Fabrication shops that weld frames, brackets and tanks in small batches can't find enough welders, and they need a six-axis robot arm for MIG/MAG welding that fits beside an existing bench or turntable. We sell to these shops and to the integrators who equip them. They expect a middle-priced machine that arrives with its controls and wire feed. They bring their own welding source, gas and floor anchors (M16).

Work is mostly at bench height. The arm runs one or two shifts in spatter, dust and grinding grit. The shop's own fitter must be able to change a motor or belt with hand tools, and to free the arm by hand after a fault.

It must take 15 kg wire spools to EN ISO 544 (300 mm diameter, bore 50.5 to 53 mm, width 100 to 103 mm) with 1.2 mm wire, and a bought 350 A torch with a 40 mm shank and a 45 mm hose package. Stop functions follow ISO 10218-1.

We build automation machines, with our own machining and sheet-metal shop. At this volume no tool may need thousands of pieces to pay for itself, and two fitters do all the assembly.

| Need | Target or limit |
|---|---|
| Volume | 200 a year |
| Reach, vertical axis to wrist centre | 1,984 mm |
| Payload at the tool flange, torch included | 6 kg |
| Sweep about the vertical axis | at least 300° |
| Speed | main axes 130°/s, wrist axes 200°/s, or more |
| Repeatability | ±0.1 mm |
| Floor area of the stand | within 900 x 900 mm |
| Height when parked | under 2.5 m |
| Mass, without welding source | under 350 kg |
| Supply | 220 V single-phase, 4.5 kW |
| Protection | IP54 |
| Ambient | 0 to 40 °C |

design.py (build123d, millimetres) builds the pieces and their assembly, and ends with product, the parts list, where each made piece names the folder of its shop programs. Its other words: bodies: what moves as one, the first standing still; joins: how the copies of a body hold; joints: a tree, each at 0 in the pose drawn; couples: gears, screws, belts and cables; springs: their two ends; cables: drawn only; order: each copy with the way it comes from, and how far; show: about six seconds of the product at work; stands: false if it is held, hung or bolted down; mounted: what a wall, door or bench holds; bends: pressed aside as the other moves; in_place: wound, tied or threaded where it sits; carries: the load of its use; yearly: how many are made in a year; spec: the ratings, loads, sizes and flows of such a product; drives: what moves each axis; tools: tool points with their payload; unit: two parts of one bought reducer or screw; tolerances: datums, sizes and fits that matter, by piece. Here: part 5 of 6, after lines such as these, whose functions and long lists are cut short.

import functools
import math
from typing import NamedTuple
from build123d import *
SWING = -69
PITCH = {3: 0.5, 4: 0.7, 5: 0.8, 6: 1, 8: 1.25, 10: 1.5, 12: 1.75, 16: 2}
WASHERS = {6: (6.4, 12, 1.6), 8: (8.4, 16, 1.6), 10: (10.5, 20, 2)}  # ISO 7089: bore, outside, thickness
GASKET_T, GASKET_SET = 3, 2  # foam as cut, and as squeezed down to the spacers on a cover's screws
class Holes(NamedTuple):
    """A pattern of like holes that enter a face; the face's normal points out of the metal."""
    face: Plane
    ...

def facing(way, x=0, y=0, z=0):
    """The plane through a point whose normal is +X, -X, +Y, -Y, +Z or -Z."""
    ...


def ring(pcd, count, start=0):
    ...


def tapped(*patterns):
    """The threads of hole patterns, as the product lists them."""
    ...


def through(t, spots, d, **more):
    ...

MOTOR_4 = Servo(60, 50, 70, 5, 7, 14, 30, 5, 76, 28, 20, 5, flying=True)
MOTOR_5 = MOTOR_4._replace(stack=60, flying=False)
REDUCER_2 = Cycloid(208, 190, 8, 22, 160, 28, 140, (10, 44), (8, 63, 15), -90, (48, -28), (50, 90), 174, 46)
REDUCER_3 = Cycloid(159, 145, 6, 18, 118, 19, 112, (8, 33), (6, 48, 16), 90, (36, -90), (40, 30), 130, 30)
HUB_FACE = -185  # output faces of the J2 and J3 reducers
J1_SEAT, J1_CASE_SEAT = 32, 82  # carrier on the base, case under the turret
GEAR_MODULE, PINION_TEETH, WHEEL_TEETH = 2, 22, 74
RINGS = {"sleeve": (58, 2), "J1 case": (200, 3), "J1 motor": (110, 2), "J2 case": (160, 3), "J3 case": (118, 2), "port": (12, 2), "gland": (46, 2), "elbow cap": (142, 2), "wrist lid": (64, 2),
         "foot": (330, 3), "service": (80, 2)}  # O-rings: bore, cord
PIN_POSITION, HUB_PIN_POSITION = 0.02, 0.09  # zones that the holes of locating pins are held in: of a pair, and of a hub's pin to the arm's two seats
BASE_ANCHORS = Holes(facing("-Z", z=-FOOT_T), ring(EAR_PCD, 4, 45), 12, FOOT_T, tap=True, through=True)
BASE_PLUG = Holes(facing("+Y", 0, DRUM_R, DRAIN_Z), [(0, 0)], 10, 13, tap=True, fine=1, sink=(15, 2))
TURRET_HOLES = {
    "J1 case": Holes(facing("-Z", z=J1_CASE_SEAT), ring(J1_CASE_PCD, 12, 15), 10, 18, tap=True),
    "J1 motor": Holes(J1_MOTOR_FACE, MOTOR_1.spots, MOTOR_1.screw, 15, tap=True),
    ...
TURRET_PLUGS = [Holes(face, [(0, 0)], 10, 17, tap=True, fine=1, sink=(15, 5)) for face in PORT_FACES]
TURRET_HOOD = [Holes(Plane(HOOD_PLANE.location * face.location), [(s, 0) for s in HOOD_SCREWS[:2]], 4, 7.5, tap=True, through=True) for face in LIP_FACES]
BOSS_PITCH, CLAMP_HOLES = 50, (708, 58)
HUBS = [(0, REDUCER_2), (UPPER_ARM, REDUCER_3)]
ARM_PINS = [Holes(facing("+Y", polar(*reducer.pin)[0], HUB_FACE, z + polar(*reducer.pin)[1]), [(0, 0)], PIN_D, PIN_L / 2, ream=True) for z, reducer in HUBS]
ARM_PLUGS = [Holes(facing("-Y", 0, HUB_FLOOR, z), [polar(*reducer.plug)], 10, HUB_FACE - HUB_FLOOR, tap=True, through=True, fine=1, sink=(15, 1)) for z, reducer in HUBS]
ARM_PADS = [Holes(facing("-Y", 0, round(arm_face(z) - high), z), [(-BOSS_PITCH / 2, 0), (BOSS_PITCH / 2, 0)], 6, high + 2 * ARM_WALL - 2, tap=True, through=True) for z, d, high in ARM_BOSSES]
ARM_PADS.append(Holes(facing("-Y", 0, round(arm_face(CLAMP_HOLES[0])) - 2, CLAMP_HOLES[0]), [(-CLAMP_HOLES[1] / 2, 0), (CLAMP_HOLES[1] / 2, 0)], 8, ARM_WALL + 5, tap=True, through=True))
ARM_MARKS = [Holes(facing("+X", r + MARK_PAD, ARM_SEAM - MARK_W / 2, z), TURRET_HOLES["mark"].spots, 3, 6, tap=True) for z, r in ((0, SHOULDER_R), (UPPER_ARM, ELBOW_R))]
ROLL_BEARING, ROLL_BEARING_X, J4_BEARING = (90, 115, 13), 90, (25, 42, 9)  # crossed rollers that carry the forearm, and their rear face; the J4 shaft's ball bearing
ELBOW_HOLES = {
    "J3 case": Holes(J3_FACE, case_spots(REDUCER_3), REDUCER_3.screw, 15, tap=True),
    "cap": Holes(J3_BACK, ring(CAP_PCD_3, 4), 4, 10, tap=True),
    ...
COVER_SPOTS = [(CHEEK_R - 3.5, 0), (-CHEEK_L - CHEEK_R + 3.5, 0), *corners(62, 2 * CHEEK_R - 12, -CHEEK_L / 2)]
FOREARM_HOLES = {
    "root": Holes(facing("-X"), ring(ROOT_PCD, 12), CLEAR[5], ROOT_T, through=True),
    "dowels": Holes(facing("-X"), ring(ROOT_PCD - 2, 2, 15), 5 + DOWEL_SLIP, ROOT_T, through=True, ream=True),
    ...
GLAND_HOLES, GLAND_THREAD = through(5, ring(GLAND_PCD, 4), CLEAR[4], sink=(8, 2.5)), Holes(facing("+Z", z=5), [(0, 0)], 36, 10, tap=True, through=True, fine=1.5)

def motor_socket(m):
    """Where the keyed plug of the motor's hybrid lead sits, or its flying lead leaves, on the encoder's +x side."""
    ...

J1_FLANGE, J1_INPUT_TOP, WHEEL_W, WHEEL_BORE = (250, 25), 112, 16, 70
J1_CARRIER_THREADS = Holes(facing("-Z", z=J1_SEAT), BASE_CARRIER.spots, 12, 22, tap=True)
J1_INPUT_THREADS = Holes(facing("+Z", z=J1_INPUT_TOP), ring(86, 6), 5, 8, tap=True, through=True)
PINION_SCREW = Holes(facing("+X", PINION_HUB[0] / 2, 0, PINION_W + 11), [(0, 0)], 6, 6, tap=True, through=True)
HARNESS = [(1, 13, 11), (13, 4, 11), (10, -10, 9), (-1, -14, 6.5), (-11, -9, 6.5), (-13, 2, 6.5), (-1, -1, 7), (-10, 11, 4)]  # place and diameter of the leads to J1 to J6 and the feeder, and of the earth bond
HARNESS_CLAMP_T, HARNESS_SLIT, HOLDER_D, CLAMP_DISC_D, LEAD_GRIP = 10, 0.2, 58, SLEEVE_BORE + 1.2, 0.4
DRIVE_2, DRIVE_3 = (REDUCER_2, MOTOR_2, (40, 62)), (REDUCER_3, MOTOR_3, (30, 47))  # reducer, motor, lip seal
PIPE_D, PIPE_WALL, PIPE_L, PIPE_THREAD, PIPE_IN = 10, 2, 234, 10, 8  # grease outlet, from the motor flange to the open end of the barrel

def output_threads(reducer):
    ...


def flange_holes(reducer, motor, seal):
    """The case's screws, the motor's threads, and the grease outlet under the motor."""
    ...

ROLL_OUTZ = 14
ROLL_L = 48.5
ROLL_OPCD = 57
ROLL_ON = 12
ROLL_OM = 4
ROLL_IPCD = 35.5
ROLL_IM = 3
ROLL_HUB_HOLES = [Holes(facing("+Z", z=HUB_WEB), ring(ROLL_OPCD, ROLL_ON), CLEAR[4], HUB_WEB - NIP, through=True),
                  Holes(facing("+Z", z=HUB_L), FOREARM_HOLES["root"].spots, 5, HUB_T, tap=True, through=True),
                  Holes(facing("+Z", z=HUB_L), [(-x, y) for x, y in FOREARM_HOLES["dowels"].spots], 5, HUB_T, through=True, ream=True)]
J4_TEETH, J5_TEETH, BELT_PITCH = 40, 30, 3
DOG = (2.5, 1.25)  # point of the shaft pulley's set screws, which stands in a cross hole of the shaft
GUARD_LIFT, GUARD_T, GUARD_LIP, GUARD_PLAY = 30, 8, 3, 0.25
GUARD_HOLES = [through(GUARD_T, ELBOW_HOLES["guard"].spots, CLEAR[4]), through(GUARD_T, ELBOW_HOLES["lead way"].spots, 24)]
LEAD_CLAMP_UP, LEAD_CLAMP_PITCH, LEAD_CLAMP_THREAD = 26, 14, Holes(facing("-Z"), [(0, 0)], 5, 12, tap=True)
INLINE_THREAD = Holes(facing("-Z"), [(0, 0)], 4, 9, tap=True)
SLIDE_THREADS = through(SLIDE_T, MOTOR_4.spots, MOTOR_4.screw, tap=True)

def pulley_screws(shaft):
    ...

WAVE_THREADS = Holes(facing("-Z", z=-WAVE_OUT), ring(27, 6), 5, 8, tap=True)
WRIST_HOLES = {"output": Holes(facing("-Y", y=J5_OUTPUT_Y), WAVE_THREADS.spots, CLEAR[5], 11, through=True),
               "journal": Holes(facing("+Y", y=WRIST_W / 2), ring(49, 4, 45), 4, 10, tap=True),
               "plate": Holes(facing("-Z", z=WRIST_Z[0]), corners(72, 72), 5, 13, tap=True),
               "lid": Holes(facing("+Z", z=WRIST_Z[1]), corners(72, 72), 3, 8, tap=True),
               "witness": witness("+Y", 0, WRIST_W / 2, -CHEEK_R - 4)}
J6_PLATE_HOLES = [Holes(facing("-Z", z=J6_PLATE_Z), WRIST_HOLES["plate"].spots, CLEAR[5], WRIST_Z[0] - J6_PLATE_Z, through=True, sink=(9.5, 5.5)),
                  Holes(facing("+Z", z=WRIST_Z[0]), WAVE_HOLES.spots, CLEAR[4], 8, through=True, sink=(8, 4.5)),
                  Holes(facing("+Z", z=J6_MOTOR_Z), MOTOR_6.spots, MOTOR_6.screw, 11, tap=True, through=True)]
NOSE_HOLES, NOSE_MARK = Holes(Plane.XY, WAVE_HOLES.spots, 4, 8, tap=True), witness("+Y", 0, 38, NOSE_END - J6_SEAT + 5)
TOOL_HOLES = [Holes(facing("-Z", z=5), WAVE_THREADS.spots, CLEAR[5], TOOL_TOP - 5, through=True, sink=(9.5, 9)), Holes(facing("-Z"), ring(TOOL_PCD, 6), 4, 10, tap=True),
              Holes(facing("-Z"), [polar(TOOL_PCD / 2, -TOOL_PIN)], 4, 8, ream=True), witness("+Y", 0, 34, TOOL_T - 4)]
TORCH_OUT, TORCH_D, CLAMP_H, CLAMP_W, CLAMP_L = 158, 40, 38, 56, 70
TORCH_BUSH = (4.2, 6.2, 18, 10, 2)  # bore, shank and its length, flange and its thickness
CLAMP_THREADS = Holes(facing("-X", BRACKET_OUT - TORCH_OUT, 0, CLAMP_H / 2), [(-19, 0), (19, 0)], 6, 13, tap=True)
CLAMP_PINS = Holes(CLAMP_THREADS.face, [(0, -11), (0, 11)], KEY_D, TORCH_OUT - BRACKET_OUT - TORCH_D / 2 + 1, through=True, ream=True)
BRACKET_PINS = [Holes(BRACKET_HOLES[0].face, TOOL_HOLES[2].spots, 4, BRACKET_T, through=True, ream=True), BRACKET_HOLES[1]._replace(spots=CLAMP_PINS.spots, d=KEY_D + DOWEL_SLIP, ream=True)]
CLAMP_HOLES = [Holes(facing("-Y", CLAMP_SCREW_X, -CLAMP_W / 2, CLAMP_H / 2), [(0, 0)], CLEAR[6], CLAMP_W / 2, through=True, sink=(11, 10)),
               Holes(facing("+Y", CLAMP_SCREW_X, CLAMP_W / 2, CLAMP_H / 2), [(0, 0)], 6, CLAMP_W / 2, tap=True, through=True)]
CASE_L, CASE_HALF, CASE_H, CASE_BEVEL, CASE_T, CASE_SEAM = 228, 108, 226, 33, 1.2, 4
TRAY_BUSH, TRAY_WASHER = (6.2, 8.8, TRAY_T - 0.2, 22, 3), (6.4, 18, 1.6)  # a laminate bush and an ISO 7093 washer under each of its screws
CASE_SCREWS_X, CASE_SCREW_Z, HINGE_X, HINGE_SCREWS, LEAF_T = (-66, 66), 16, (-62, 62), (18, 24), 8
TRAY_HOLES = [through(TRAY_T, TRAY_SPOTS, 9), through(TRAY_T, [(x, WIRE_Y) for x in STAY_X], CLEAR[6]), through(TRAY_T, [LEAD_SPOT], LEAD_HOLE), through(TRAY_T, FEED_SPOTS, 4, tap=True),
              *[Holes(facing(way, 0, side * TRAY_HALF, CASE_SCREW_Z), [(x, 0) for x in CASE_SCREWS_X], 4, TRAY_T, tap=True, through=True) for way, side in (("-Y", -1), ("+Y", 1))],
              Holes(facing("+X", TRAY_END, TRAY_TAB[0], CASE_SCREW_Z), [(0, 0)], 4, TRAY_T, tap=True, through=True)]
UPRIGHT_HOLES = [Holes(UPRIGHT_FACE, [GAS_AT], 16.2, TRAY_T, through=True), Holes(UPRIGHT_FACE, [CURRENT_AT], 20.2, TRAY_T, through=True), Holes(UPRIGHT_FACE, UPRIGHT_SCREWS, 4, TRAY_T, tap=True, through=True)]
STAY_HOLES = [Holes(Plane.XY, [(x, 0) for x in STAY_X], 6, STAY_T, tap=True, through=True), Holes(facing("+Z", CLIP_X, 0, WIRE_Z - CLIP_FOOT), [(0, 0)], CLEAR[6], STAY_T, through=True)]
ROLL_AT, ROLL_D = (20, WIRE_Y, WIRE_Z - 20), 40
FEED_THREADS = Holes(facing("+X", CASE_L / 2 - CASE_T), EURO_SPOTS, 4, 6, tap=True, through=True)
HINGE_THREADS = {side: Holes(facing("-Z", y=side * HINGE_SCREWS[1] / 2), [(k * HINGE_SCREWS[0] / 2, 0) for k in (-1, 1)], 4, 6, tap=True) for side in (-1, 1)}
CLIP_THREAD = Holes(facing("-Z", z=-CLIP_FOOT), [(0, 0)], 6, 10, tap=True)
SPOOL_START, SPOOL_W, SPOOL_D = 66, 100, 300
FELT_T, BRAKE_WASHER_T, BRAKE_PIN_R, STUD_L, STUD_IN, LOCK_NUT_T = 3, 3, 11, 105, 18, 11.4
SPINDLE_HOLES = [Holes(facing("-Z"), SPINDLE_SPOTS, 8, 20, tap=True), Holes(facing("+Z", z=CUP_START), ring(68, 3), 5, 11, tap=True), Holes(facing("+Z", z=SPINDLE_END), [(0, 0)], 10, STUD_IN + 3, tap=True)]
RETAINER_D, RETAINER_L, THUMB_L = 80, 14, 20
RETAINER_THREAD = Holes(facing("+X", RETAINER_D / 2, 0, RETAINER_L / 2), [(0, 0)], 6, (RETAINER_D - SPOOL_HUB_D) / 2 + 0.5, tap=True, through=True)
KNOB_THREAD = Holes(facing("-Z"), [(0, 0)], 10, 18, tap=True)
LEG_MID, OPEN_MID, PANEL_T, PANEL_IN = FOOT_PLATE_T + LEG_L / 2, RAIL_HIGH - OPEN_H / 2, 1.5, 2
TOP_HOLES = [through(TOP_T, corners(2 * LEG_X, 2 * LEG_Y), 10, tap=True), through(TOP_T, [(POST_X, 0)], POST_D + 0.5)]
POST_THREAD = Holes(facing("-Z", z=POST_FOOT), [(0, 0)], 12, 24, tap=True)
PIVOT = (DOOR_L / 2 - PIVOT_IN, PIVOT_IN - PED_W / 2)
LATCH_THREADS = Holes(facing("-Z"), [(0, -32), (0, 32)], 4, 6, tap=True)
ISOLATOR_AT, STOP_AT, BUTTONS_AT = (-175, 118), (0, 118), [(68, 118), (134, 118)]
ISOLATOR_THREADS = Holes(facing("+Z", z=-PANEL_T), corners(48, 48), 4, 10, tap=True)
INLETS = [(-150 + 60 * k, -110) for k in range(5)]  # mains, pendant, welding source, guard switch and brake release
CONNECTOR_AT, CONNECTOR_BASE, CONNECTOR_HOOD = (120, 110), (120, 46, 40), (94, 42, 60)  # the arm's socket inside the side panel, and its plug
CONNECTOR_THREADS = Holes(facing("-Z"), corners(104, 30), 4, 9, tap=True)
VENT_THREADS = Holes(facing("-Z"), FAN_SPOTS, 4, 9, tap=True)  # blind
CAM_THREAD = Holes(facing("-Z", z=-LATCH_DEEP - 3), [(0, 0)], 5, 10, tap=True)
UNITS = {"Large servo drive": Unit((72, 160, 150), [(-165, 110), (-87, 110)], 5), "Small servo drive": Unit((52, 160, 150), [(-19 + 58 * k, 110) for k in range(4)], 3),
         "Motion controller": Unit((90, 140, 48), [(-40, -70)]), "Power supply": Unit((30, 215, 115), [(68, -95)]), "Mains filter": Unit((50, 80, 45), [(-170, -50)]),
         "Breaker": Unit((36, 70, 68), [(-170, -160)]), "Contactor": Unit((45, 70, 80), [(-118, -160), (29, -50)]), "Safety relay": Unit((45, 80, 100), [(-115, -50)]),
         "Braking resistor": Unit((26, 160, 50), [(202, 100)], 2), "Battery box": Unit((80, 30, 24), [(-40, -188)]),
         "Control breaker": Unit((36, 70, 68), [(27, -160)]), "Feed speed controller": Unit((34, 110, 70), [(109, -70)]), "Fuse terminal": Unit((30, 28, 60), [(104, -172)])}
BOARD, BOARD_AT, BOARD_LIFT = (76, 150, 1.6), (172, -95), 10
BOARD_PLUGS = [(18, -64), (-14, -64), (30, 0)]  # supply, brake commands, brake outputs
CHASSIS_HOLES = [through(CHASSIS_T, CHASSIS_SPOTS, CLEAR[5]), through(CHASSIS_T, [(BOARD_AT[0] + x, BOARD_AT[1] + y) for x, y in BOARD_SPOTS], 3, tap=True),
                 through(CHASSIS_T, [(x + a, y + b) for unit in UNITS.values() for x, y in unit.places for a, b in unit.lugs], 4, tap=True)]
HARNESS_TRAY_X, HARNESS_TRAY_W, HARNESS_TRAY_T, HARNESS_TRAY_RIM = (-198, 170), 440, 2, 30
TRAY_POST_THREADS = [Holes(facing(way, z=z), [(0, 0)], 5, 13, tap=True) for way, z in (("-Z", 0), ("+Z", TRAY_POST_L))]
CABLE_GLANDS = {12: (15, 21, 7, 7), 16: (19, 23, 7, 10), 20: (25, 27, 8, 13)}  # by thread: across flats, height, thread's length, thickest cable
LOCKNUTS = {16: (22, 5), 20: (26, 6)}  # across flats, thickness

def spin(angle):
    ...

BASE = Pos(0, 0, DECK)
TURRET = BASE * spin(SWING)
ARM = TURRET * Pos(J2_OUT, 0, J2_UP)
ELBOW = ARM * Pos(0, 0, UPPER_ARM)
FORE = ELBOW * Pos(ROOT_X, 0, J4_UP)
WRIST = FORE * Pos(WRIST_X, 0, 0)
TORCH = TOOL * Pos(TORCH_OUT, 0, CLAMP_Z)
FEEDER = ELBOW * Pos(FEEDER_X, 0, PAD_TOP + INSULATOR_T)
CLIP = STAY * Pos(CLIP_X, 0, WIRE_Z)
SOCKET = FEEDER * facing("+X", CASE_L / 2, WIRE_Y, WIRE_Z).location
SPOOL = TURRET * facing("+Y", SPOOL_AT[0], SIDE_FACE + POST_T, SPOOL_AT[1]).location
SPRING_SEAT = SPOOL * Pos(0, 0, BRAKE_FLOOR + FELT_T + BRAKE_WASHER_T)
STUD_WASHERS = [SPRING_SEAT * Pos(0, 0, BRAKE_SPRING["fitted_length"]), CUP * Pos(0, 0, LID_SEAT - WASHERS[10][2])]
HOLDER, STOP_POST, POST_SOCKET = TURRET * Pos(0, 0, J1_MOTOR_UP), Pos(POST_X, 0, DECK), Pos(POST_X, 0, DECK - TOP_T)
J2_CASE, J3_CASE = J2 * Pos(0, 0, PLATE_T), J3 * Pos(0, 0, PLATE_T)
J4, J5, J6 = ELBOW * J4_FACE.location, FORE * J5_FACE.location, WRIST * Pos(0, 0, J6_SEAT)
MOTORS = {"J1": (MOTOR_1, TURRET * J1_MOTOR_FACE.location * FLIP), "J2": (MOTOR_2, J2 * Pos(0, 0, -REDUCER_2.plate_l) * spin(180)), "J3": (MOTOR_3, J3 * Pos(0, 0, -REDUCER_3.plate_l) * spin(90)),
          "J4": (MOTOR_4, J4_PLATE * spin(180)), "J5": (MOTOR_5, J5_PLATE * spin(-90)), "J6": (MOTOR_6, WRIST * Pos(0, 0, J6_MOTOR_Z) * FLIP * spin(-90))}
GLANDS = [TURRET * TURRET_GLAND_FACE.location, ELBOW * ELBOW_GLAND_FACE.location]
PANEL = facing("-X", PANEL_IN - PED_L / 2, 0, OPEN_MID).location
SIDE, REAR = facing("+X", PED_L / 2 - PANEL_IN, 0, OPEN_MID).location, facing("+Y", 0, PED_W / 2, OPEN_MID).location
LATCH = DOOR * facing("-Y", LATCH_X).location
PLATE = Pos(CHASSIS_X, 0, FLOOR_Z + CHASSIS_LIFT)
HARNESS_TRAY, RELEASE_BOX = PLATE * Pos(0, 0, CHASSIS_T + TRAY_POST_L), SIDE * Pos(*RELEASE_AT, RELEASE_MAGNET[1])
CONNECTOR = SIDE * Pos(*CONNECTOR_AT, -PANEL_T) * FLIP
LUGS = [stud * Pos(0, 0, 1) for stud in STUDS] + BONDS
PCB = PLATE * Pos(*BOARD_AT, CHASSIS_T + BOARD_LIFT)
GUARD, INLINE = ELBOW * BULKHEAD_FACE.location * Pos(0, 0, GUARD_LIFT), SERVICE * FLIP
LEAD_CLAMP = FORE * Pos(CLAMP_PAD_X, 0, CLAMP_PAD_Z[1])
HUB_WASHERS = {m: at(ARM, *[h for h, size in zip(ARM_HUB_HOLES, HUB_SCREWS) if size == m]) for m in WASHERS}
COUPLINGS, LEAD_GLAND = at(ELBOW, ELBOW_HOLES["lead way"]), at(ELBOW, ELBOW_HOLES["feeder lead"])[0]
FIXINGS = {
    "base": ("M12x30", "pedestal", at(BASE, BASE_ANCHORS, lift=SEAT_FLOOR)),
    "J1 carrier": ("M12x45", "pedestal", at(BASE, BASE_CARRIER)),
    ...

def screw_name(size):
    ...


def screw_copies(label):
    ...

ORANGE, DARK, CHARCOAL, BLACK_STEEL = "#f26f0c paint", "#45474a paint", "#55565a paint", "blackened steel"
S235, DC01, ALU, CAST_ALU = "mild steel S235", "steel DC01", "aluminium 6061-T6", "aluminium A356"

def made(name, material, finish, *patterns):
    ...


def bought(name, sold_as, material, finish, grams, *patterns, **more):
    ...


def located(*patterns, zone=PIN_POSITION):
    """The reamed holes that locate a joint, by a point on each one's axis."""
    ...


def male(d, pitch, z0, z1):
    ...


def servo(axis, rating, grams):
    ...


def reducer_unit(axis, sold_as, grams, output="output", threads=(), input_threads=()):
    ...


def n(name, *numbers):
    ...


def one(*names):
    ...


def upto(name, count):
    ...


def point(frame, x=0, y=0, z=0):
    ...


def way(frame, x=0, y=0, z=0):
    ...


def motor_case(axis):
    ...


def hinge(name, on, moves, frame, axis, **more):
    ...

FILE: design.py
def cable(d, *stations, finish="black rubber"):
    """A cable through stations (body, frame, point, heading); without a heading it runs evenly between its neighbours."""
    spots = [Vector(point(s[1], *s[2])) for s in stations]
    through_ = []
    for k, s in enumerate(stations):
        heading = way(s[1], *s[3]) if len(s) > 3 else list(((spots[k + 1] - spots[k]).normalized() + (spots[k] - spots[k - 1]).normalized()).normalized())
        through_.append([s[0], list(spots[k]), heading])
    return {"d": d, "finish": finish, "through": through_}


RISE, FALL, AHEAD, ASTERN, LEFT, RIGHT = (0, 0, 1), (0, 0, -1), (1, 0, 0), (-1, 0, 0), (0, 1, 0), (0, -1, 0)


def terminal(name, *where):
    return PLATE, UNITS[name].port(*where), RISE


def link(d, a, b, finish="black rubber"):
    """A lead inside the pedestal between two terminals, each with the way that it faces. It arches under the harness tray, and drops past the tray's end from the control panel."""
    ends = [(Vector(point(frame, *spot)), Vector(way(frame, *heading))) for frame, spot, heading in (a, b)]
    crest = (ends[0][0] + ends[1][0]) / 2 + (ends[0][1] + ends[1][1]) * 22
    arch, roof = max(30, (ends[0][0] - ends[1][0]).length / 3), HARNESS_TRAY.position.Z - TRAY_ROOM
    crest = (crest.X, crest.Y, min(roof, max(crest.Z, *[p.Z + arch * w.Z for p, w in ends])) if ends[0][1].Z + ends[1][1].Z > 1.5 else roof - 10)
    drops = [[("pedestal", Location(), (p.X + 28, p.Y, roof + 25), heading)] * (w.X > 0.9 and p.Z > roof + 25) for (p, w), heading in zip(ends, (FALL, RISE))]
    return cable(d, ("pedestal", *a), *drops[0], ("pedestal", Location(), crest), *drops[1], ("pedestal", *b[:2], tuple(-v for v in b[2])), finish=finish)


def from_gland(d, k, port, finish="black rubber", drop=()):
    """In through a gland, up the side panel and over the units to a terminal; a lead to the floor comes down at drop."""
    inside, *arch, end = link(d, INLET_PORTS[k], port, finish)["through"]
    outside, riser = ["pedestal", point(SIDE, *INLETS[k], CABLE_GLANDS[20][1]), way(SIDE, *FALL)], ["pedestal", point(SIDE, INLETS[k][0], INLETS[k][1] + 60, -42), list(RISE)]
    return {"d": d, "finish": finish, "through": [outside, inside, riser, *arch, *[["pedestal", list(drop), list(FALL)]] * bool(drop), end]}


def socket_port(k, across=0):
    """Where a lead from the controller enters the arm's socket, from below."""
    return CONNECTOR, (13 * (k - 3.5), CONNECTOR_BASE[1] / 2, CONNECTOR_BASE[2] / 2 + across), LEFT


def up_the_sleeve(k):
    """From the arm's plug in a free loop that lies on its tray, and up the J1 sleeve, to the clamp on the turret; it lies untwisted at the middle of J1's range."""
    stations, high = [("pedestal", CONNECTOR, (HARNESS[k][0], HARNESS[k][1], CONNECTOR_BASE[2] + CONNECTOR_HOOD[2]), RISE)], HARNESS_TRAY.position.Z + HARNESS_TRAY_T + HARNESS_R
    for step, (x, y, heading) in enumerate(HARNESS_LOOP):
        spot = Vector(*HARNESS[k][:2]).rotate(Axis.Z, SWING * (step + 1) / (len(HARNESS_LOOP) + 2))
        stations.append(("pedestal", Pos(x, y, high) * spin(heading), (0, -spot.X, -spot.Y), AHEAD))
    return stations + [("pedestal", BASE * spin(0.85 * SWING), (*HARNESS[k][:2], 0), RISE), *[("turret", HOLDER, (*HARNESS[k][:2], z), RISE) for z in (-2, HARNESS_CLAMP_T + 2)]]


def conduit(a=0, b=0):
    """From the turret's gland through the upper arm to the elbow's; a and b shift a lead inside the conduit."""
    return [("turret", GLANDS[0], (a, b, 30), RISE), ("turret", GLANDS[0], (a, b, 60), RISE),
            ("turret", TURRET, (8 + a, -292, 250 + b)), ("turret", TURRET, (70 + a, -312 - b, 316)), ("upper arm", ARM, (-26 + a, -284 - b, 32)), ("upper arm", ARM, (-6 + a, -238 - b, 122)),
            ("upper arm", ARM, (a, -236 - b, 200), RISE), ("upper arm", ARM, (a, -248 - b, 430), RISE), ("upper arm", ARM, (a, -236 - b, 680), RISE), ("upper arm", ARM, (-6 + a, -240 - b, 762)),
            ("upper arm", ARM, (-28 + a, -272 - b, 868)), ("elbow", ELBOW, (-44 + a, -268 - b, 98)), ("elbow", ELBOW, (-40 + a, -212 - b / 2, 153 + b)),
            ("elbow", GLANDS[1], (a, b, 60), FALL), ("elbow", GLANDS[1], (a, b, 30), FALL)]


def to_elbow(a, b):
    """A lead from the inside of the turret to the inside of the elbow housing."""
    return [("turret", GLANDS[0], (a, b, -45), RISE), *conduit(a, b), ("elbow", GLANDS[1], (a, b, -16), FALL)]


def torch_cable():
    return [("elbow", SOCKET, (0, 0, 66), RISE), ("elbow", CLIP, (-30, 0, 0), AHEAD), ("elbow", CLIP, (40, 0, 0), AHEAD), ("forearm", WRIST, (58, 22, 240), (1, -0.04, 0.03)),
            ("forearm", WRIST, (196, 6, 100), (-0.04, -0.04, -1)), ("flange", TORCH, (0, 0, CLAMP_H + 6), FALL)]


def clock_spring():
    """Two loose turns of the J6 lead in the far cheek, which wind and unwind as J5 turns."""
    return [("forearm", WRIST * Rot(0, 60 * k, 0), (0, 77 + 1.5 * k, 40 - 1.5 * k), AHEAD) for k in range(13)]


def plug_in(axis, body):
    m, frame = MOTORS[axis]
    return body, frame, motor_socket(m), ASTERN


def plugged(axis, body):
    """The same, straight through the length of its plug."""
    m, frame = MOTORS[axis]
    return [(body, frame * Pos(24, 0, 0), motor_socket(m), ASTERN), plug_in(axis, body)]


def to_coupling(side):
    """From the elbow's gland to a socket in the bulkhead."""
    return [("elbow", ELBOW, (-12, -22, 200 + 8 * side)), *([("elbow", ELBOW, (-24, 16, 212))] if side > 0 else []), ("elbow", COUPLINGS[side > 0], (0, 0, -10), RISE)]


def through_j4(side):
    """From that socket's plug through its bush in the guard and the J4 sleeve, to the clamp in the forearm. With the guard off and both plugs pulled, the J4 belt comes off."""
    spot = Vector(*GUARD_HOLES[1].spots[side > 0])
    inward, mouth = -spot.normalized(), Vector(-3.8 * side, 0)
    crest = [p + Vector(0, 0, GUARD_T + LEAD_BEND) for p in (spot + inward * LEAD_BEND, mouth - inward * LEAD_BEND)]
    return [("elbow", COUPLINGS[side > 0], (0, 0, 24), RISE), ("elbow", GUARD, (spot.X, spot.Y, GUARD_T), RISE), *[("elbow", GUARD, tuple(p), tuple(inward)) for p in crest],
            ("forearm", GUARD, (mouth.X, 0, GUARD_T), FALL), ("forearm", FORE, (5, -mouth.X, 0), AHEAD),
            *[("forearm", LEAD_CLAMP, (x, side * LEAD_CLAMP_PITCH / 2, LEAD_CLAMP_UP), AHEAD) for x in (-10, 10)]]


def lug_end(k, body="pedestal", heading=RIGHT):
    return body, LUGS[k - 1], (0, -18, 3), heading


SMALL, LARGE, CONTROLLER, FEED_CONTROL, SAFETY = "Small servo drive", "Large servo drive", "Motion controller", "Feed speed controller", "Safety relay"
STRAP = ("Earth shim", "Earth lug", "Toothed washer", "Earth nut")
TRAY_ROOM, HARNESS_R = 24, 20  # from the leads' arches up to the tray; radius of the harness
STRAP_BOW = [(3, 52, 165), (5, 75, 230), (-12, 105, 255)]  # slack of the door's earth strap, for the door wide open: out from its floor stud, toward the door, height
LEAD_BEND = 20  # three diameters of a wrist lead
HARNESS_LOOP = [(-40, 130, 185), (-140, 30, 265), (-140, -100, 280), (-70, -165, 0), (0, -100, 90)]  # places and headings; with the sleeve, 1.1 m are free to twist
DRIVE_COPIES = [(LARGE, 0), (LARGE, 1), *[(SMALL, k) for k in range(4)]]
BOARD_PORTS = [(PCB, (x, y, 12), RISE) for x, y in BOARD_PLUGS]
INLET_PORTS = [(SIDE, (*p, -10), FALL) for p in INLETS]
EARTH_PORTS = [lug_end(k)[1:] for k in (5, 6, 7)]
ISOLATOR_PORTS = [(PANEL, (ISOLATOR_AT[0] + x, ISOLATOR_AT[1], -50), FALL) for x in (-12, 12)]
OUT_BEHIND = (0, 600, 0)  # through the open rear of the pedestal
EARTH_WIRE, SIGNAL, NETWORK, STOP_WIRE, DC_LINK, CONTROL_SUPPLY = "green-yellow plastic", "grey plastic", "blue plastic", "yellow plastic", "red plastic", "dark blue plastic"
BRAKE_RELEASE = "hand-held brake release 24 V, IP65, with key switch, six hold-to-run buttons, holding magnet and coiled lead to 5 m"
BELT_PULLEY = "timing pulley HTD 3M, {} teeth, 9 mm belt, bore {}"
INSULATING_BUSH = "insulating shoulder bush for M{}, glass epoxy laminate G10, shank {} x {}, flange {} x {}"
LEGS = upto("Rear leg", 2) + upto("Leg", 2)  # corner by corner
PEDESTAL_WELDS = ([["Top plate-1", other] for other in LEGS + n("Side rail", 3, 4) + n("Front rail", 2) + n("Rear rail", 2) + one("Seat plate", "Post socket")]
                  + [[leg, other] for k, leg in enumerate(LEGS, 1) for other in n("Foot plate", k) + n("Gusset", 2 * k - 1, 2 * k) + upto("Rear rail" if k < 3 else "Front rail", 2) + n("Side rail", *((2, 4) if k in (1, 4) else (1, 3)))]
                  + [[f"Foot plate-{(k + 1) // 2}", f"Gusset-{k}"] for k in range(1, 9)]
                  + [["Floor panel-1", rail] for rail in n("Side rail", 1, 2) + one("Front rail", "Rear rail")] + [["Door stop-1", tube] for tube in upto("Front rail", 2) + LEGS[2:]]
                  + [["Control panel-1", rail] for rail in n("Side rail", 1, 3) + LEGS[1:3]] + [["Side panel-1", rail] for rail in n("Side rail", 2, 4) + LEGS[::3]])
LID_SCREWS, LID_SCREW_TURNS = [label for label in FIXINGS if label.startswith("lid screw")], 9 * 360
HUB_WASHER_COPIES = [copy for m, places in HUB_WASHERS.items() for copy in upto(f"Washer M{m}", len(places))]
J4_PLATE_WASHERS, J5_PLATE_WASHERS = n("Washer M4", 7, 8, 9, 10), n("Washer M4", 11, 12, 13, 14)
BODIES = {
    "pedestal": one("Base"),
    "door": one("Door", "Latch housing") + upto("Clinch nut", 2) + [f"{name}-3" for name in ("Earth stud", *STRAP)],
    "latch": one("Latch handle", "Latch cam"),
    "turret": one("Turret", "J1 reducer case", "Large bearing outer ring", "J1 seal", "Motor cover", "Motor cover seal", "Shoulder cap", "Cap gasket", "Gland flange", "Gland O-ring", "Conduit fitting", "Zero mark",
                  "J1 case O-ring", "J1 motor O-ring", "J2 case O-ring", "J2 motor flange", "J2 seal", "J2 reducer case", "Spool bracket", "Spool spindle", "Spool cover", "Felt washer", "Spool lid", "Spool lid seal", "Spool knob",
                  "Brake washer", "Brake spring", "Spool stud", "Jam nut", "Harness holder", "Harness clamp", "Grease pipe", "Grease cap")
    + upto("Self-locking nut", 2) + n("Washer M10", 4, 5) + n("Dowel 4x16", 3) + n("Earth lug", 8) + n("Toothed washer", 8)
    + n("Grease plug", 1, 2) + n("Sealing ring", 1, 2) + upto("Spacer M5", 4) + n("Wire gland", 2) + n("Locknut M16", 2) + motor_case("J1") + motor_case("J2"),
    "J1 input": one("J1 reducer input", "Centre gear", "Large bearing inner ring"),
    "J1 rotor": one("J1 rotor", "Pinion", "Pinion set screw"),
    "J2 rotor": one("J2 rotor", "J2 reducer input"),
    "spool": one("Wire spool", "Spool hub", "Spool retainer", "Thumb screw") + n("Dowel 8x20", 2),
    "upper arm": one("Upper arm", "J2 reducer output", "J3 reducer output") + n("Grease plug", 3, 4) + n("Sealing ring", 3, 4) + upto("Port O-ring", 4) + n("Zero mark", 2, 3)
    + upto("Diamond pin 8x20", 2) + HUB_WASHER_COPIES,
    "elbow": one("Elbow housing", "J3 motor flange", "J3 seal", "J3 reducer case", "Elbow cap", "Rear plate", "J4 reducer case", "J4 bearing outer ring", "Motor plate", "J4 belt", "Feeder insulator", "Feeder tray",
                 "J3 case O-ring", "Elbow cap O-ring", "Rear gasket", "Lead gland", "Feeder shell", "Feed unit", "Gas valve", "Welding plug", "Torch socket", "Wire gland", "Cable stay", "Cable clip",
                 "Roll bearing outer ring", "Roll ring", "Service cover", "Service O-ring") + n("Earth lug", 9) + n("Toothed washer", 9)
    + n("Gland flange", 2) + n("Gland O-ring", 2) + n("Conduit fitting", 2) + n("Zero mark", 4) + n("Grease pipe", 2) + n("Grease cap", 2) + upto("Spacer M4", 6) + upto("Lead coupling", 2)
    + upto("Insulating bush", 4) + upto("Hinge fixed leaf", 2) + n("Locknut M16", 1, 3) + n("Locknut M20", len(INLETS) + 1) + upto("Large washer M6", 4) + upto("Corner angle", 2)
    + one("Lead guard", "J4 coupling") + upto("Guard standoff", 3) + n("Lead grommet", 2, 3) + motor_case("J3") + motor_case("J4") + J4_PLATE_WASHERS,
    "feeder lid": one("Feeder lid") + upto("Hinge moving leaf", 2),
    **{label: [] for label in LID_SCREWS},
    "J3 rotor": one("J3 rotor", "J3 reducer input"),
    "J4 input": one("J4 reducer input", "J4 shaft", "J4 bearing inner ring", "J4 shaft pulley") + upto("Dog screw", 2),
    "J4 rotor": one("J4 rotor", "J4 motor pulley") + n("Pulley set screw", 1, 2),
    "feed roll": one("Feed roll"),
    "forearm": one("Forearm", "J4 reducer output", "Roll disc", "Roll bearing inner ring", "Roll hub", "J4 sleeve", "J5 reducer case", "J5 belt", "Lead clamp") + upto("Dowel", 2) + upto("Fork gasket", 2) + upto("Fork cover", 2) + n("Motor plate", 2)
    + upto("Spacer M3", 2 * len(COVER_SPOTS)) + n("Large bearing outer ring", 2) + motor_case("J5") + J5_PLATE_WASHERS,
    "J5 input": one("J5 reducer input") + n("J5 pulley", 2) + n("Pulley set screw", 5, 6),
    "J5 rotor": one("J5 rotor", "J5 pulley") + n("Pulley set screw", 3, 4),
    "wrist": one("Wrist body", "Wrist lid", "Wrist lid O-ring", "Wrist journal", "Lead grommet", "J5 reducer output", "J6 motor plate", "J6 reducer case", "Wrist nose") + n("Large bearing inner ring", 2) + motor_case("J6"),
    "J6 rotor": one("J6 rotor", "J6 reducer input"),
    "flange": one("Tool flange", "J6 reducer output", "Torch spacer", "Torch bracket", "Torch clamp", "Torch body", "Torch neck") + upto("Dowel 4x16", 2) + upto("Dowel 5x24", 2)
    + upto("Torch bush", 6) + upto("Washer M4", 6) + n("Port O-ring", 6)}
LATCH_UNIT, STOP_UNIT = "flush quarter-turn cabinet latch with key lock, detents and cam, 40 mm grip", "emergency stop 22 mm, 40 mm mushroom, 2 NC, 24 V"
ISOLATOR_UNIT, TORCH_UNIT, FEED_UNIT = "rotary isolator 32 A, 2-pole, 230 V, finger-safe terminals", "robot MIG torch 350 A with collision sensor", "wire feed unit on an insulating plate, with worm gear motor 24 V 80 W and encoder, for 1.2 mm wire"
HINGE_UNIT, LARGE_BEARING = "rear-fixed torque hinge 32 x 40, 1.2 N m", "thin section bearing 60 x 78 x 10, radial, sealed, clearance C3"
SMALL_BEARING, CROSSED_ROLLERS = "ball bearing 6905, 25 x 42 x 9, sealed", "crossed roller bearing 90 x 115 x 13, sealed, static 26 kN"
ARM_CONNECTOR = "modular industrial connector with locking lever, keyed, finger-safe, 250 V, six motor modules and 60 signal poles, with cord grip"
BUTTON_RING = Holes(facing("+Z", z=-PANEL_T), [(0, 0)], 22, 14, tap=True, fine=1.5)


def push_button(name, kind, colour):
    sold_as = f"panel push button 22 mm, 24 V, {kind}"
    return {**bought(f"{name} barrel", sold_as, "PA6", "#55565a plastic", 12, threads=male(22, 1.5, -16, -1)), **bought(f"{name} button", sold_as, "PC", colour, 3),
            **bought(f"{name} contacts", sold_as, "PA6", "grey plastic", 22, BUTTON_RING)}


def gland_piece(name, d, grams):
    return bought(name, f"cable gland M{d} x 1.5, cable to {CABLE_GLANDS[d][3]} mm, nylon, IP68", "PA6", "black plastic", grams, threads=male(d, 1.5, -CABLE_GLANDS[d][2], 0))


product = {
    "name": "Six-axis welding robot, 1984 mm reach, on its controller pedestal",
    "yearly": 200,
    "pieces": {
        **{name: entry for piece in ("Leg", "Rear leg", "Front rail", "Rear rail", "Side rail", "Foot plate", "Gusset", "Seat plate", "Post socket", "Door stop") for name, entry in made(piece, S235, DARK).items()},
        **{name: entry for piece in ("Floor panel", "Control panel", "Side panel", "Rear panel") for name, entry in made(piece, DC01, DARK).items()},
        **made("Top plate", S235, DARK, *TOP_HOLES), **made("Door", DC01, "#e9f0fa paint"),
        **made("Stop post", "steel C45", "#8a8d90 paint", POST_THREAD), **made("Chassis plate", "aluminium 5052-H32", "aluminium", *CHASSIS_HOLES),
        **made("Brake board", "FR4", "green plastic"),
        **made("Base", "cast iron", ORANGE, BASE_ANCHORS, BASE_PLUG), **made("Harness holder", "aluminium 5052-H32", "aluminium"), **made("J1 sleeve", "steel C45", "bright steel"), **made("Harness clamp", "rubber NBR", "black rubber"),
        **made("Centre gear", "alloy steel 42CrMo4", "bright steel"), **made("Pinion", "alloy steel 42CrMo4", "bright steel", PINION_SCREW),
        **made("Turret", "ductile iron", ORANGE, *TURRET_HOLES.values(), *TURRET_PLUGS, *TURRET_HOOD), **made("Motor cover", "ABS", "#45474a plastic"), **made("Shoulder cap", CAST_ALU, "#3a3a3c paint"),
        **made("Gland flange", ALU, ORANGE, GLAND_THREAD), **made("Zero mark", "stainless steel 304", "stainless steel"),
        **made("J2 motor flange", ALU, "aluminium", *flange_holes(*DRIVE_2)), **made("J3 motor flange", ALU, "aluminium", *flange_holes(*DRIVE_3)),
        **made("Upper arm", CAST_ALU, ORANGE, *ARM_PLUGS, *ARM_PADS, *ARM_MARKS), **made("Elbow housing", CAST_ALU, ORANGE, *ELBOW_HOLES.values()),
        **made("Elbow cap", ALU, DARK), **made("Rear plate", "aluminium 5052-H32", ORANGE), **made("J4 shaft", "steel C45", BLACK_STEEL), **made("Motor plate", S235, "zinc steel", SLIDE_THREADS),
        **made("Roll disc", "steel C45", BLACK_STEEL), **made("Roll ring", ALU, ORANGE), **made("Service cover", "aluminium 5052-H32", ORANGE),
        "Grease pipe": {"folder": "grease_pipe", "material": S235, "finish": "zinc steel", "threads": male(PIPE_D, 1, 0, PIPE_THREAD) + male(PIPE_D, 1, PIPE_L - PIPE_THREAD, PIPE_L)},
        **made("Roll hub", ALU, ORANGE, *ROLL_HUB_HOLES), **made("J4 sleeve", ALU, "aluminium"), **made("Forearm", CAST_ALU, ORANGE, *FOREARM_HOLES.values()),
        **made("Cap gasket", "foam", "black foam"), **made("Rear gasket", "foam", "black foam"), **made("Fork gasket", "foam", "black foam"), **made("Fork cover", "aluminium 5052-H32", CHARCOAL),
        **made("Wrist body", ALU, ORANGE, *WRIST_HOLES.values()), **made("Wrist lid", "aluminium 5052-H32", ORANGE), **made("Wrist journal", "steel C45", BLACK_STEEL),
        **made("J6 motor plate", ALU, ORANGE, *J6_PLATE_HOLES), **made("Wrist nose", ALU, ORANGE, NOSE_HOLES), **made("Tool flange", "steel C45", BLACK_STEEL, *TOOL_HOLES),
        **made("Torch spacer", "phenolic laminate", "#dcdcdc paint"), **made("Torch bracket", ALU, "#dcdcdc aluminium"), **made("Torch clamp", ALU, "#dcdcdc aluminium", CLAMP_THREADS, *CLAMP_HOLES),
        **made("Feeder insulator", "acetal (POM)", "black plastic"), **made("Feeder tray", S235, CHARCOAL, *TRAY_HOLES, *UPRIGHT_HOLES), **made("Feeder lid", DC01, CHARCOAL), **made("Feeder shell", DC01, CHARCOAL),
        **made("Corner angle", DC01, CHARCOAL), **made("Lead guard", "acetal (POM)", "white plastic"), **made("Harness tray", "aluminium 5052-H32", "aluminium"), **made("Tray post", ALU, "aluminium", *TRAY_POST_THREADS),
        **made("Cable stay", "structural steel S355", CHARCOAL, *STAY_HOLES), **made("Spool bracket", S235, "#c4c4c4 paint"), **made("Spool spindle", ALU, "aluminium", *SPINDLE_HOLES),
        **made("Spool hub", "acetal (POM)", "black plastic"), **made("Brake washer", "stainless steel 304", "stainless steel"), **made("Brake spring", "spring steel", "bright steel"),
        **made("Spool retainer", "acetal (POM)", "white plastic", RETAINER_THREAD), **made("Spool cover", "PETG", "#dedede plastic"), **made("Spool lid", "acrylic", "#dedede plastic"),
        **servo("J1", "1.5 kW, 4.8 N m at 3000 rpm", 8500), **servo("J2", "2.6 kW, 10 N m, to 3000 rpm", 11500), **servo("J3", "1.2 kW, 4 N m, to 4500 rpm", 4000),
        **servo("J4", "400 W, 1.27 N m, to 5000 rpm", 1600), **servo("J5", "200 W, 0.64 N m at 3000 rpm", 1200), **servo("J6", "100 W, 0.32 N m, to 5000 rpm", 650),
        **reducer_unit("J1", "cycloidal reducer, hollow, size 100, 35.75 to 1, 980 N m, with centre shaft", (7800, 10700, 1000), "carrier", [J1_CARRIER_THREADS], [J1_INPUT_THREADS]),
        **reducer_unit("J2", "cycloidal reducer, size 100, 121 to 1, 1000 N m, with input gear", (4200, 8200, 600), threads=output_threads(REDUCER_2)),
        **reducer_unit("J3", "cycloidal reducer, size 42, 81 to 1, 412 N m, with input gear", (1700, 4300, 300), threads=output_threads(REDUCER_3)),
        **reducer_unit("J4", "strain wave reducer, hollow size 25 without output bearing, 50 to 1, 39 N m, bore 29", (1050, 300, 190), threads=[Holes(facing("+Z", z=ROLL_OUTZ), ring(ROLL_OPCD, ROLL_ON), ROLL_OM, 2 * ROLL_OM, tap=True)],
                       input_threads=[Holes(facing("-Z", z=ROLL_OUTZ + 1 - ROLL_L), ring(ROLL_IPCD, 6), ROLL_IM, 4.5, tap=True)]),
        **reducer_unit("J5", "strain wave reducer, high-torque flat unit 17 with input shaft, 80 to 1, 29 N m", (340, 200, 110), threads=[WAVE_THREADS]),
        **reducer_unit("J6", "strain wave reducer, flat unit 17, 50 to 1, 16 N m", (340, 200, 90), threads=[WAVE_THREADS]),
        **bought("Large bearing inner ring", LARGE_BEARING, "bearing steel", "ground steel", 50), **bought("Large bearing outer ring", LARGE_BEARING, "bearing steel", "ground steel", 55),

        **bought("J4 bearing inner ring", SMALL_BEARING, "bearing steel", "ground steel", 18), **bought("J4 bearing outer ring", SMALL_BEARING, "bearing steel", "ground steel", 24),
        **bought("Roll bearing inner ring", CROSSED_ROLLERS, "bearing steel", "ground steel", 160), **bought("Roll bearing outer ring", CROSSED_ROLLERS, "bearing steel", "ground steel", 200),
        **bought("J1 seal", "rotary shaft seal 50 x 72 x 8, type A, nbr", "rubber", "black rubber", 37), **bought("J2 seal", "rotary shaft seal 40 x 62 x 7, type A, nbr", "rubber", "black rubber", 27),
        **bought("J3 seal", "rotary shaft seal 30 x 47 x 7, type A, nbr", "rubber", "black rubber", 16),
        **bought("J4 motor pulley", BELT_PULLEY.format(J4_TEETH, MOTOR_4.shaft), "aluminium", "aluminium", 38, *pulley_screws(MOTOR_4.shaft)),
        **bought("J4 shaft pulley", BELT_PULLEY.format(J4_TEETH, J4_BEARING[0]), "aluminium", "aluminium", 30, *pulley_screws(J4_BEARING[0])),
        **bought("J5 pulley", BELT_PULLEY.format(J5_TEETH, MOTOR_5.shaft), "aluminium", "aluminium", 21, *pulley_screws(MOTOR_5.shaft)),
        **bought("J4 belt", "timing belt HTD 3M, 9 wide, endless, 300 long", "rubber", "black rubber", 6, flexible=True),
        **bought("J5 belt", "timing belt HTD 3M, 9 wide, endless, 339 long", "rubber", "black rubber", 7, flexible=True),
        **bought("Grease plug", "screw plug DIN908 M10x1, steel, hexagon socket 5", "steel", "zinc steel", 7, threads=male(10, 1, -8, 0)),
        **bought("Grease cap", "blanking cap M10 x 1 with seal, brass", "brass", "brass", 10, Holes(facing("-Z", z=-PIPE_IN), [(0, 0)], PIPE_D, PIPE_IN, tap=True, fine=1)),
        **bought("Sealing ring", "flat sealing ring DIN 7603 10 x 14 x 1, copper, for M10", "copper, annealed", "copper", 0.6),
        **{f"{name[0].upper()}{name[1:]} O-ring": {"bought": "ORING {}x{}".format(*size), "material": "rubber NBR"} for name, size in RINGS.items()},
        **{name: entry for m in (3, 4, 5) for name, entry in bought(f"Spacer M{m}", f"aluminium round spacer M{m} x {GASKET_SET}, plain, outside {2 * m}", "aluminium", "aluminium", 0.2).items()},
        **bought("Motor cover seal", "self-adhesive EPDM foam strip 3 x 3, cut to length", "foam", "black foam", 2),
        **bought("Door seal", "self-adhesive soft EPDM sponge strip 10 x 8, cut to length", "foam", "black foam", 16), **bought("Rear panel seal", "self-adhesive EPDM foam strip 10 x 3, cut to length", "foam", "black foam", 7),
        **bought("Spool lid seal", "self-adhesive soft EPDM sponge strip 10 x 3, cut to length", "foam", "black foam", 5),
        **bought("Lead coupling", "keyed bulkhead socket M16 x 1.5 with plug, 250 V 5 A, 12 poles", "PA6", "black plastic", 16, threads=male(16, 1.5, -10, 0)),
        **bought("J4 coupling", "keyed in-line socket and plug, 250 V 5 A, 12 poles, on a mounting foot with M4 insert", "PA6", "black plastic", 22, INLINE_THREAD),
        **bought("Lead clamp", "twin cable clamp for two 6.5 mm cables, on a foot with M5 insert", "PA6", "black plastic", 12, LEAD_CLAMP_THREAD),
        **bought("Guard standoff", f"male-female hexagon standoff M4 x {GUARD_LIFT} + 8, 7 across flats, steel", "steel", "zinc steel", 9,
                 threads=male(4, PITCH[4], -8, -1.5 * PITCH[4]) + tapped(Holes(facing("+Z", z=GUARD_LIFT), [(0, 0)], 4, 10, tap=True))),
        **bought("Arm socket", ARM_CONNECTOR, "aluminium", "grey paint", 320, CONNECTOR_THREADS), **bought("Arm plug", ARM_CONNECTOR, "aluminium", "grey paint", 300),
        **bought("Lead grommet", "slit rubber cable bush for a 24 mm bore and 6.5 mm cable", "rubber", "black rubber", 6),
        **bought("Conduit fitting", "swivel conduit fitting M36x1.5 for 42 mm conduit", "PA6", "black plastic", 60, threads=male(36, 1.5, -9, 0)),
        **bought("Lifting eye", "eye bolt DIN580 M10, 230 kg, steel C15E, zinc-plated", "forged steel C15E", "zinc steel", 93, threads=male(10, 1.5, -17, 0)),
        **bought("Latch housing", LATCH_UNIT, "zinc", "white paint", 90, LATCH_THREADS), **bought("Latch handle", LATCH_UNIT, "zinc", "white paint", 60, CAM_THREAD), **bought("Latch cam", LATCH_UNIT, "steel", "zinc steel", 35),
        **bought("Vent grille", "louvred filter vent 155 x 155 for a 120 mm fan", "ABS", "#c4c6c8 plastic", 150, VENT_THREADS), **bought("Fan", "fan 120 x 25, 24 V 3 W", "PBT", "black plastic", 150),
        **bought("Isolator front", ISOLATOR_UNIT, "ABS", "#bfc0c2 plastic", 50), **bought("Isolator contacts", ISOLATOR_UNIT, "PA6", "black plastic", 170, ISOLATOR_THREADS),
        **bought("Stop disc", "yellow backing disc 60 mm for a 22 mm emergency stop", "PC", "#d8c92a plastic", 3), **bought("Stop head", STOP_UNIT, "PA6", "#e0504a plastic", 14),
        **bought("Stop barrel", STOP_UNIT, "PA6", "#d8c92a plastic", 14, threads=male(22, 1.5, -16, -1)), **bought("Stop contacts", STOP_UNIT, "PA6", "grey plastic", 32, BUTTON_RING),
        **push_button("On", "green, 1 NO", "#12c418 plastic"), **push_button("Off", "red, 1 NC", "#c8101a plastic"),
        **gland_piece("Cable gland", 20, 13), **gland_piece("Wire gland", 16, 8), **gland_piece("Lead gland", 12, 4),
        **{name: entry for d, (af, t) in LOCKNUTS.items() for name, entry in
           bought(f"Locknut M{d}", f"gland locknut M{d} x 1.5, nylon", "PA6", "black plastic", 2, through(t, [(0, 0)], d, tap=True, fine=1.5)).items()},
        **bought(LARGE, "servo drive 220 V, 14 A, 42 A peak, separate 24 V control supply, safe torque off, DC link terminals, brake chopper, all terminals finger-safe", "aluminium", "#2e3238 paint", 1900),
        **bought(SMALL, "servo drive 220 V, 6 A, 18 A peak, separate 24 V control supply, safe torque off, DC link terminals, all terminals finger-safe", "aluminium", "#2e3238 paint", 1100),
        **bought(CONTROLLER, "six-axis robot controller 24 V 15 W with I/O, Ethernet, DeviceNet and RS485", "aluminium", "#24508a paint", 700),
        **bought("Power supply", "enclosed power supply 24 V 350 W, 14.6 A, finger-safe terminals, on edge in its brackets", "aluminium", "aluminium", 800), **bought("Mains filter", "mains filter 250 V 25 A, finger-safe terminals", "steel", "zinc steel", 450),
        **bought("Breaker", "circuit breaker 2-pole C25, 230 V, finger-safe terminals", "PA6", "white plastic", 220), **bought("Contactor", "contactor 32 A with mirror contact, coil 24 V, finger-safe terminals", "PA6", "grey plastic", 480),
        **bought("Brake release", BRAKE_RELEASE, "ABS", "grey plastic", 290), **bought("Release magnet", BRAKE_RELEASE, "neodymium magnet", "black rubber", 30),
        **bought(SAFETY, "configurable two-channel safety relay 24 V, PL e, with instant and delayed outputs", "PA6", "yellow plastic", 300), **bought("Braking resistor", "braking resistor 30 ohm 200 W with thermal switch and finger-safe terminals", "aluminium", "aluminium", 400),
        **bought("Earth shim", "shim washer DIN 988 7 x 13 x 1, steel, zinc-plated", "steel", "zinc steel", 0.7),
        **bought("Earth lug", "ring terminal M5 for 6 mm2, earth", "copper", "tin", 2), **bought("Toothed washer", "toothed lock washer DIN 6797 A5.3", "spring steel", "zinc steel", 0.3),
        **bought("Battery box", "encoder battery box 3.6 V, three lithium cells, each with fuse and blocking diode", "ABS", "black plastic", 80),
        **bought("Control breaker", "circuit breaker 2-pole C4, 230 V, finger-safe terminals", "PA6", "white plastic", 220), **bought("Feed speed controller", "DC speed controller 24 V 6 A with encoder input and valve output", "aluminium", "#2e3238 paint", 250),
        **bought("Fuse terminal", "two-way upright fuse terminal 24 V with return poles, finger-safe, with two fuse links 5 x 20, 2 A", "PA6", "grey plastic", 40),
        **bought("Earth stud", "weld stud M5 x 10, ISO 13918 PT, steel 4.8, copper plated", S235, "copper plated steel", 1.4, threads=male(5, 0.8, 2, 10)),
        **bought("Board standoff", "male-female hexagon standoff M3 x 10 + 6, 5.5 across flats, brass", "brass", "brass", 2.2,
                 threads=male(3, 0.5, -6, -0.75) + tapped(Holes(facing("+Z", z=BOARD_LIFT), [(0, 0)], 3, 6, tap=True))),
        **bought("Torch body", TORCH_UNIT, "aluminium", "#d6d6d6 aluminium", 850), **bought("Torch neck", TORCH_UNIT, "copper", "#dcdcdc paint", 420),
        **bought("Feed unit", FEED_UNIT, "aluminium", "grey paint", 2300, FEED_THREADS), **bought("Feed roll", FEED_UNIT, "tool steel", "bright steel", 140),
        **bought("Gas valve", "bulkhead solenoid valve for shielding gas, 24 V 6 W, shut at rest", "brass", "black plastic", 130, threads=male(16, 1.5, 0, 8)),
        **bought("Welding plug", "insulated panel plug for welding cable 35 to 50 mm2, 400 A", "brass", "black plastic", 110, threads=male(20, 1.5, -12, 0)), **bought("Torch socket", "Euro torch socket with insulating flange and cable nut", "PA6", "#55565a plastic", 380),
        **bought("Hinge fixed leaf", HINGE_UNIT, "zinc", CHARCOAL, 32, HINGE_THREADS[1]), **bought("Hinge moving leaf", HINGE_UNIT, "zinc", CHARCOAL, 25, HINGE_THREADS[-1]),
        **bought("Cable clip", "cable collar 45 mm with cuff and M6 boss", "steel", CHARCOAL, 110, CLIP_THREAD),
        **bought("Insulating bush", INSULATING_BUSH.format(6, *TRAY_BUSH[1:]), "glass epoxy laminate G10", "#b9c48a plastic", 2),
        **bought("Torch bush", INSULATING_BUSH.format(4, *TORCH_BUSH[1:]), "glass epoxy laminate G10", "#b9c48a plastic", 0.8),
        **bought("Large washer M6", "large washer ISO 7093-1, 6.4 x 18 x 1.6, steel 200 HV", "steel", "zinc steel", 2.8), "Washer M4": {"bought": "ISO7089 M4"}, "Jam nut": {"bought": "ISO4035 M10"},
        **bought("Wire spool", "spool D300 with 15 kg of 1.2 mm welding wire", "steel", "copper", 15700), **bought("Felt washer", "hard felt brake washer 31 x 41 x 3", "felt", "grey felt", 1),
        **bought("Spool knob", "star knob 50 mm with M10 bush", "PA6", "black plastic", 35, KNOB_THREAD), **bought("Thumb screw", "knurled nylon thumb screw M6 x 20", "PA6", "black plastic", 2, threads=male(6, 1, -THUMB_L, 0)),
        **bought("Dog screw", "set screw with dog point ISO 4028 M4 x 6", "steel", BLACK_STEEL, 0.4, threads=male(4, PITCH[4], DOG[1] - 6, 0)),
        "Spool stud": {"bought": f"ROD M10x{STUD_L}"}, "Self-locking nut": {"bought": "ISO7040 M10"}, **{f"Washer M{m}": {"bought": f"ISO7089 M{m}", "finish": BLACK_STEEL} for m in WASHERS},
        **{f"Dowel {size}": {"bought": f"ISO2338 {size}"} for size in ("8x20", "4x16", "5x24")},
        **bought("Diamond pin 8x20", "diamond locating pin, hardened and ground: shank 8 u6 x 10, relieved head 8 f7 x 10", "steel", "bright steel", 6.3),
        "Tapping screw": {"bought": "TAPPING 4.2x13"}, "Clinch nut": {"bought": "CLINCH M5"}, "Door washer": {"bought": "NYLON M5"}, "Earth nut": {"bought": "ISO4032 M5"},
        "Chassis standoff": {"bought": "STANDOFF M5x12"}, "Dowel": {"bought": "ISO2338 5x16"},
        "Pinion set screw": {"bought": "ISO4026 M6x6"}, "Pulley set screw": {"bought": "ISO4026 M4x5"},
        **{screw_name(size): {"bought": f"ISO{4762 if size[0] == 'M' else 7380} M{size[1:]}", "finish": BLACK_STEEL if size[0] == "M" else "grey steel"} for size, body, places in FIXINGS.values()}},
    "bodies": {name: copies + [c for label in FIXINGS if FIXINGS[label][1] == name for c in screw_copies(label)] for name, copies in BODIES.items()},
    "joins": [*[[a, b, "weld"] for a, b in PEDESTAL_WELDS],  # MAG fillet welds; the panels are stitched, and their seams closed with seam sealer before coating
              *[[c, "Door-1", "press"] for c in upto("Clinch nut", 2)], *[[c, "Floor panel-1", "press"] for c in upto("Chassis standoff", 4)],
              *[[stud, sheet, "weld"] for stud, sheet in zip(upto("Earth stud", 7), one("Floor panel", "Floor panel", "Door", "Rear panel", *["Floor panel"] * 3))],
              *[[c, "Feeder shell-1", "weld"] for c in upto("Corner angle", 2)], *[[c, "Lead guard-1", "press"] for c in n("Lead grommet", 2, 3)], ["Release magnet-1", "Side panel-1", "magnet"],
              ["Door seal-1", "Door stop-1", "glue"], *[["Rear panel seal-1", rail, "glue"] for rail in upto("Rear rail", 2)], ["Motor cover seal-1", "Turret-1", "glue"], ["Spool lid seal-1", "Spool lid-1", "glue"],  # by their own adhesive backs
              ["J1 sleeve-1", "Base-1", "press"], ["Harness clamp-1", "Harness holder-1", "press"], ["Lead grommet-1", "Wrist journal-1", "press"], ["J1 seal-1", "Turret-1", "press"], ["J2 seal-1", "J2 motor flange-1", "press"], ["J3 seal-1", "J3 motor flange-1", "press"],
              *[[c, host, "press"] for c, host in zip(upto("Dowel 8x20", 2) + upto("Diamond pin 8x20", 3), one("Seat plate", "Spool hub", "Upper arm", "Upper arm", "Seat plate"))],
              *[[c, host, "press"] for c, host in zip(upto("Dowel 4x16", 4) + upto("Dowel 5x24", 2), one("Torch spacer", "Torch spacer", "Spool spindle", "Stop post", "Torch clamp", "Torch clamp"))],
              ["Large bearing outer ring-2", "Forearm-1", "press"], ["Large bearing inner ring-1", "J1 reducer input-1", "press"], ["J4 bearing inner ring-1", "J4 shaft-1", "press"],
              ["J4 sleeve-1", "Roll hub-1", "press"], *[[c, "Roll hub-1", "press"] for c in upto("Dowel", 2)], ["Torch body-1", "Torch clamp-1", "clamp"]],
    "joints": [
        hinge("J1", "pedestal", "turret", TURRET * Pos(0, 0, J1_CASE_SEAT), RISE, range=[-175 - SWING, 175 - SWING]),
        hinge("J2", "turret", "upper arm", J2_CASE, RISE, range=[-110, 75]),
        hinge("J3", "upper arm", "elbow", J3_CASE, RISE, range=[-75, 110]),
        hinge("J4", "elbow", "forearm", J4, RISE, range=[-180, 180]),
        hinge("J5", "forearm", "wrist", WRIST, LEFT, range=[-200, 30]),
        hinge("J6", "wrist", "flange", J6, FALL, range=[-180, 180]),
        hinge("J1 input", "turret", "J1 input", TURRET * Pos(0, 0, J1_INPUT_TOP), RISE),
        hinge("J4 input", "elbow", "J4 input", J4, RISE),
        hinge("J5 input", "forearm", "J5 input", J5, RISE),
        *[hinge(f"{axis} rotor", on, f"{axis} rotor", MOTORS[axis][1], RISE) for axis, on in zip(MOTORS, ("turret", "turret", "elbow", "elbow", "forearm", "wrist"))],
        hinge("wire feed", "elbow", "feed roll", FEEDER * Pos(*ROLL_AT), LEFT),
        hinge("spool", "turret", "spool", SPOOL * Pos(0, 0, SPOOL_START), RISE, holds_by=["Felt washer-1", "Spool hub-1"]),
        *[hinge(label, "elbow", label, FIXINGS[label][2][0], RISE, type="screw", pitch=PITCH[4], range=[0, LID_SCREW_TURNS], comes_out=True) for label in LID_SCREWS],
        hinge("feeder lid", "elbow", "feeder lid", FEEDER * Pos(0, CASE_SEAM, CASE_H + LEAF_T), ASTERN, range=[0, 180], after=dict.fromkeys(LID_SCREWS, LID_SCREW_TURNS),
              holds_by=one("Hinge fixed leaf", "Hinge moving leaf")),
        hinge("latch", "door", "latch", LATCH, RISE, range=[0, 90], holds_by=one("Latch housing", "Latch handle")),
        hinge("door", "pedestal", "door", Pos(*PIVOT, OPEN_MID), RISE, range=[0, 100], after={"latch": 90}, holds_by="hand")],
    "tolerances": {  # each hub's pin hole is reamed in one set-up with its seat, and each pair of pin holes in one set-up or jig
        "Upper arm": {"datums": [[20, HUB_FACE, 0], *[[reducer.out_d / 2, HUB_FACE + 2, z] for z, reducer in HUBS]], **located(*ARM_PINS, zone=HUB_PIN_POSITION)},
        "Roll hub": located(ROLL_HUB_HOLES[2]), "Forearm": located(FOREARM_HOLES["dowels"]), "Torch bracket": located(BRACKET_PINS[1]), "Torch clamp": located(CLAMP_PINS)},
    "bends": [["Door seal-1", "Door-1"]],
    "springs": [{"copy": "Brake spring-1", "from": ["turret", point(SPRING_SEAT)], "to": ["turret", point(STUD_WASHERS[0])]}],
    "couples": [
        *[{"follows": follows, "drive": axis, "ratio": ratio, "between": [f"{axis} reducer input-1", f"{axis} reducer {part}-1"], "unit": True} for axis, follows, ratio, part in
          (("J1", "J1 input", 35.75, "carrier"), ("J2", "J2 rotor", 121, "output"), ("J3", "J3 rotor", -81, "output"), ("J4", "J4 input", -50, "output"), ("J5", "J5 input", 80, "output"), ("J6", "J6 rotor", -50, "output"))],
        {"follows": "J1 rotor", "drive": "J1 input", "ratio": WHEEL_TEETH / PINION_TEETH, "between": ["Pinion-1", "Centre gear-1"]},
        {"follows": "J4 rotor", "drive": "J4 input", "between": ["J4 shaft pulley-1", "J4 motor pulley-1"], "belt": "J4 belt-1"},
        {"follows": "J5 rotor", "drive": "J5 input", "between": ["J5 pulley-2", "J5 pulley-1"], "belt": "J5 belt-1"}],
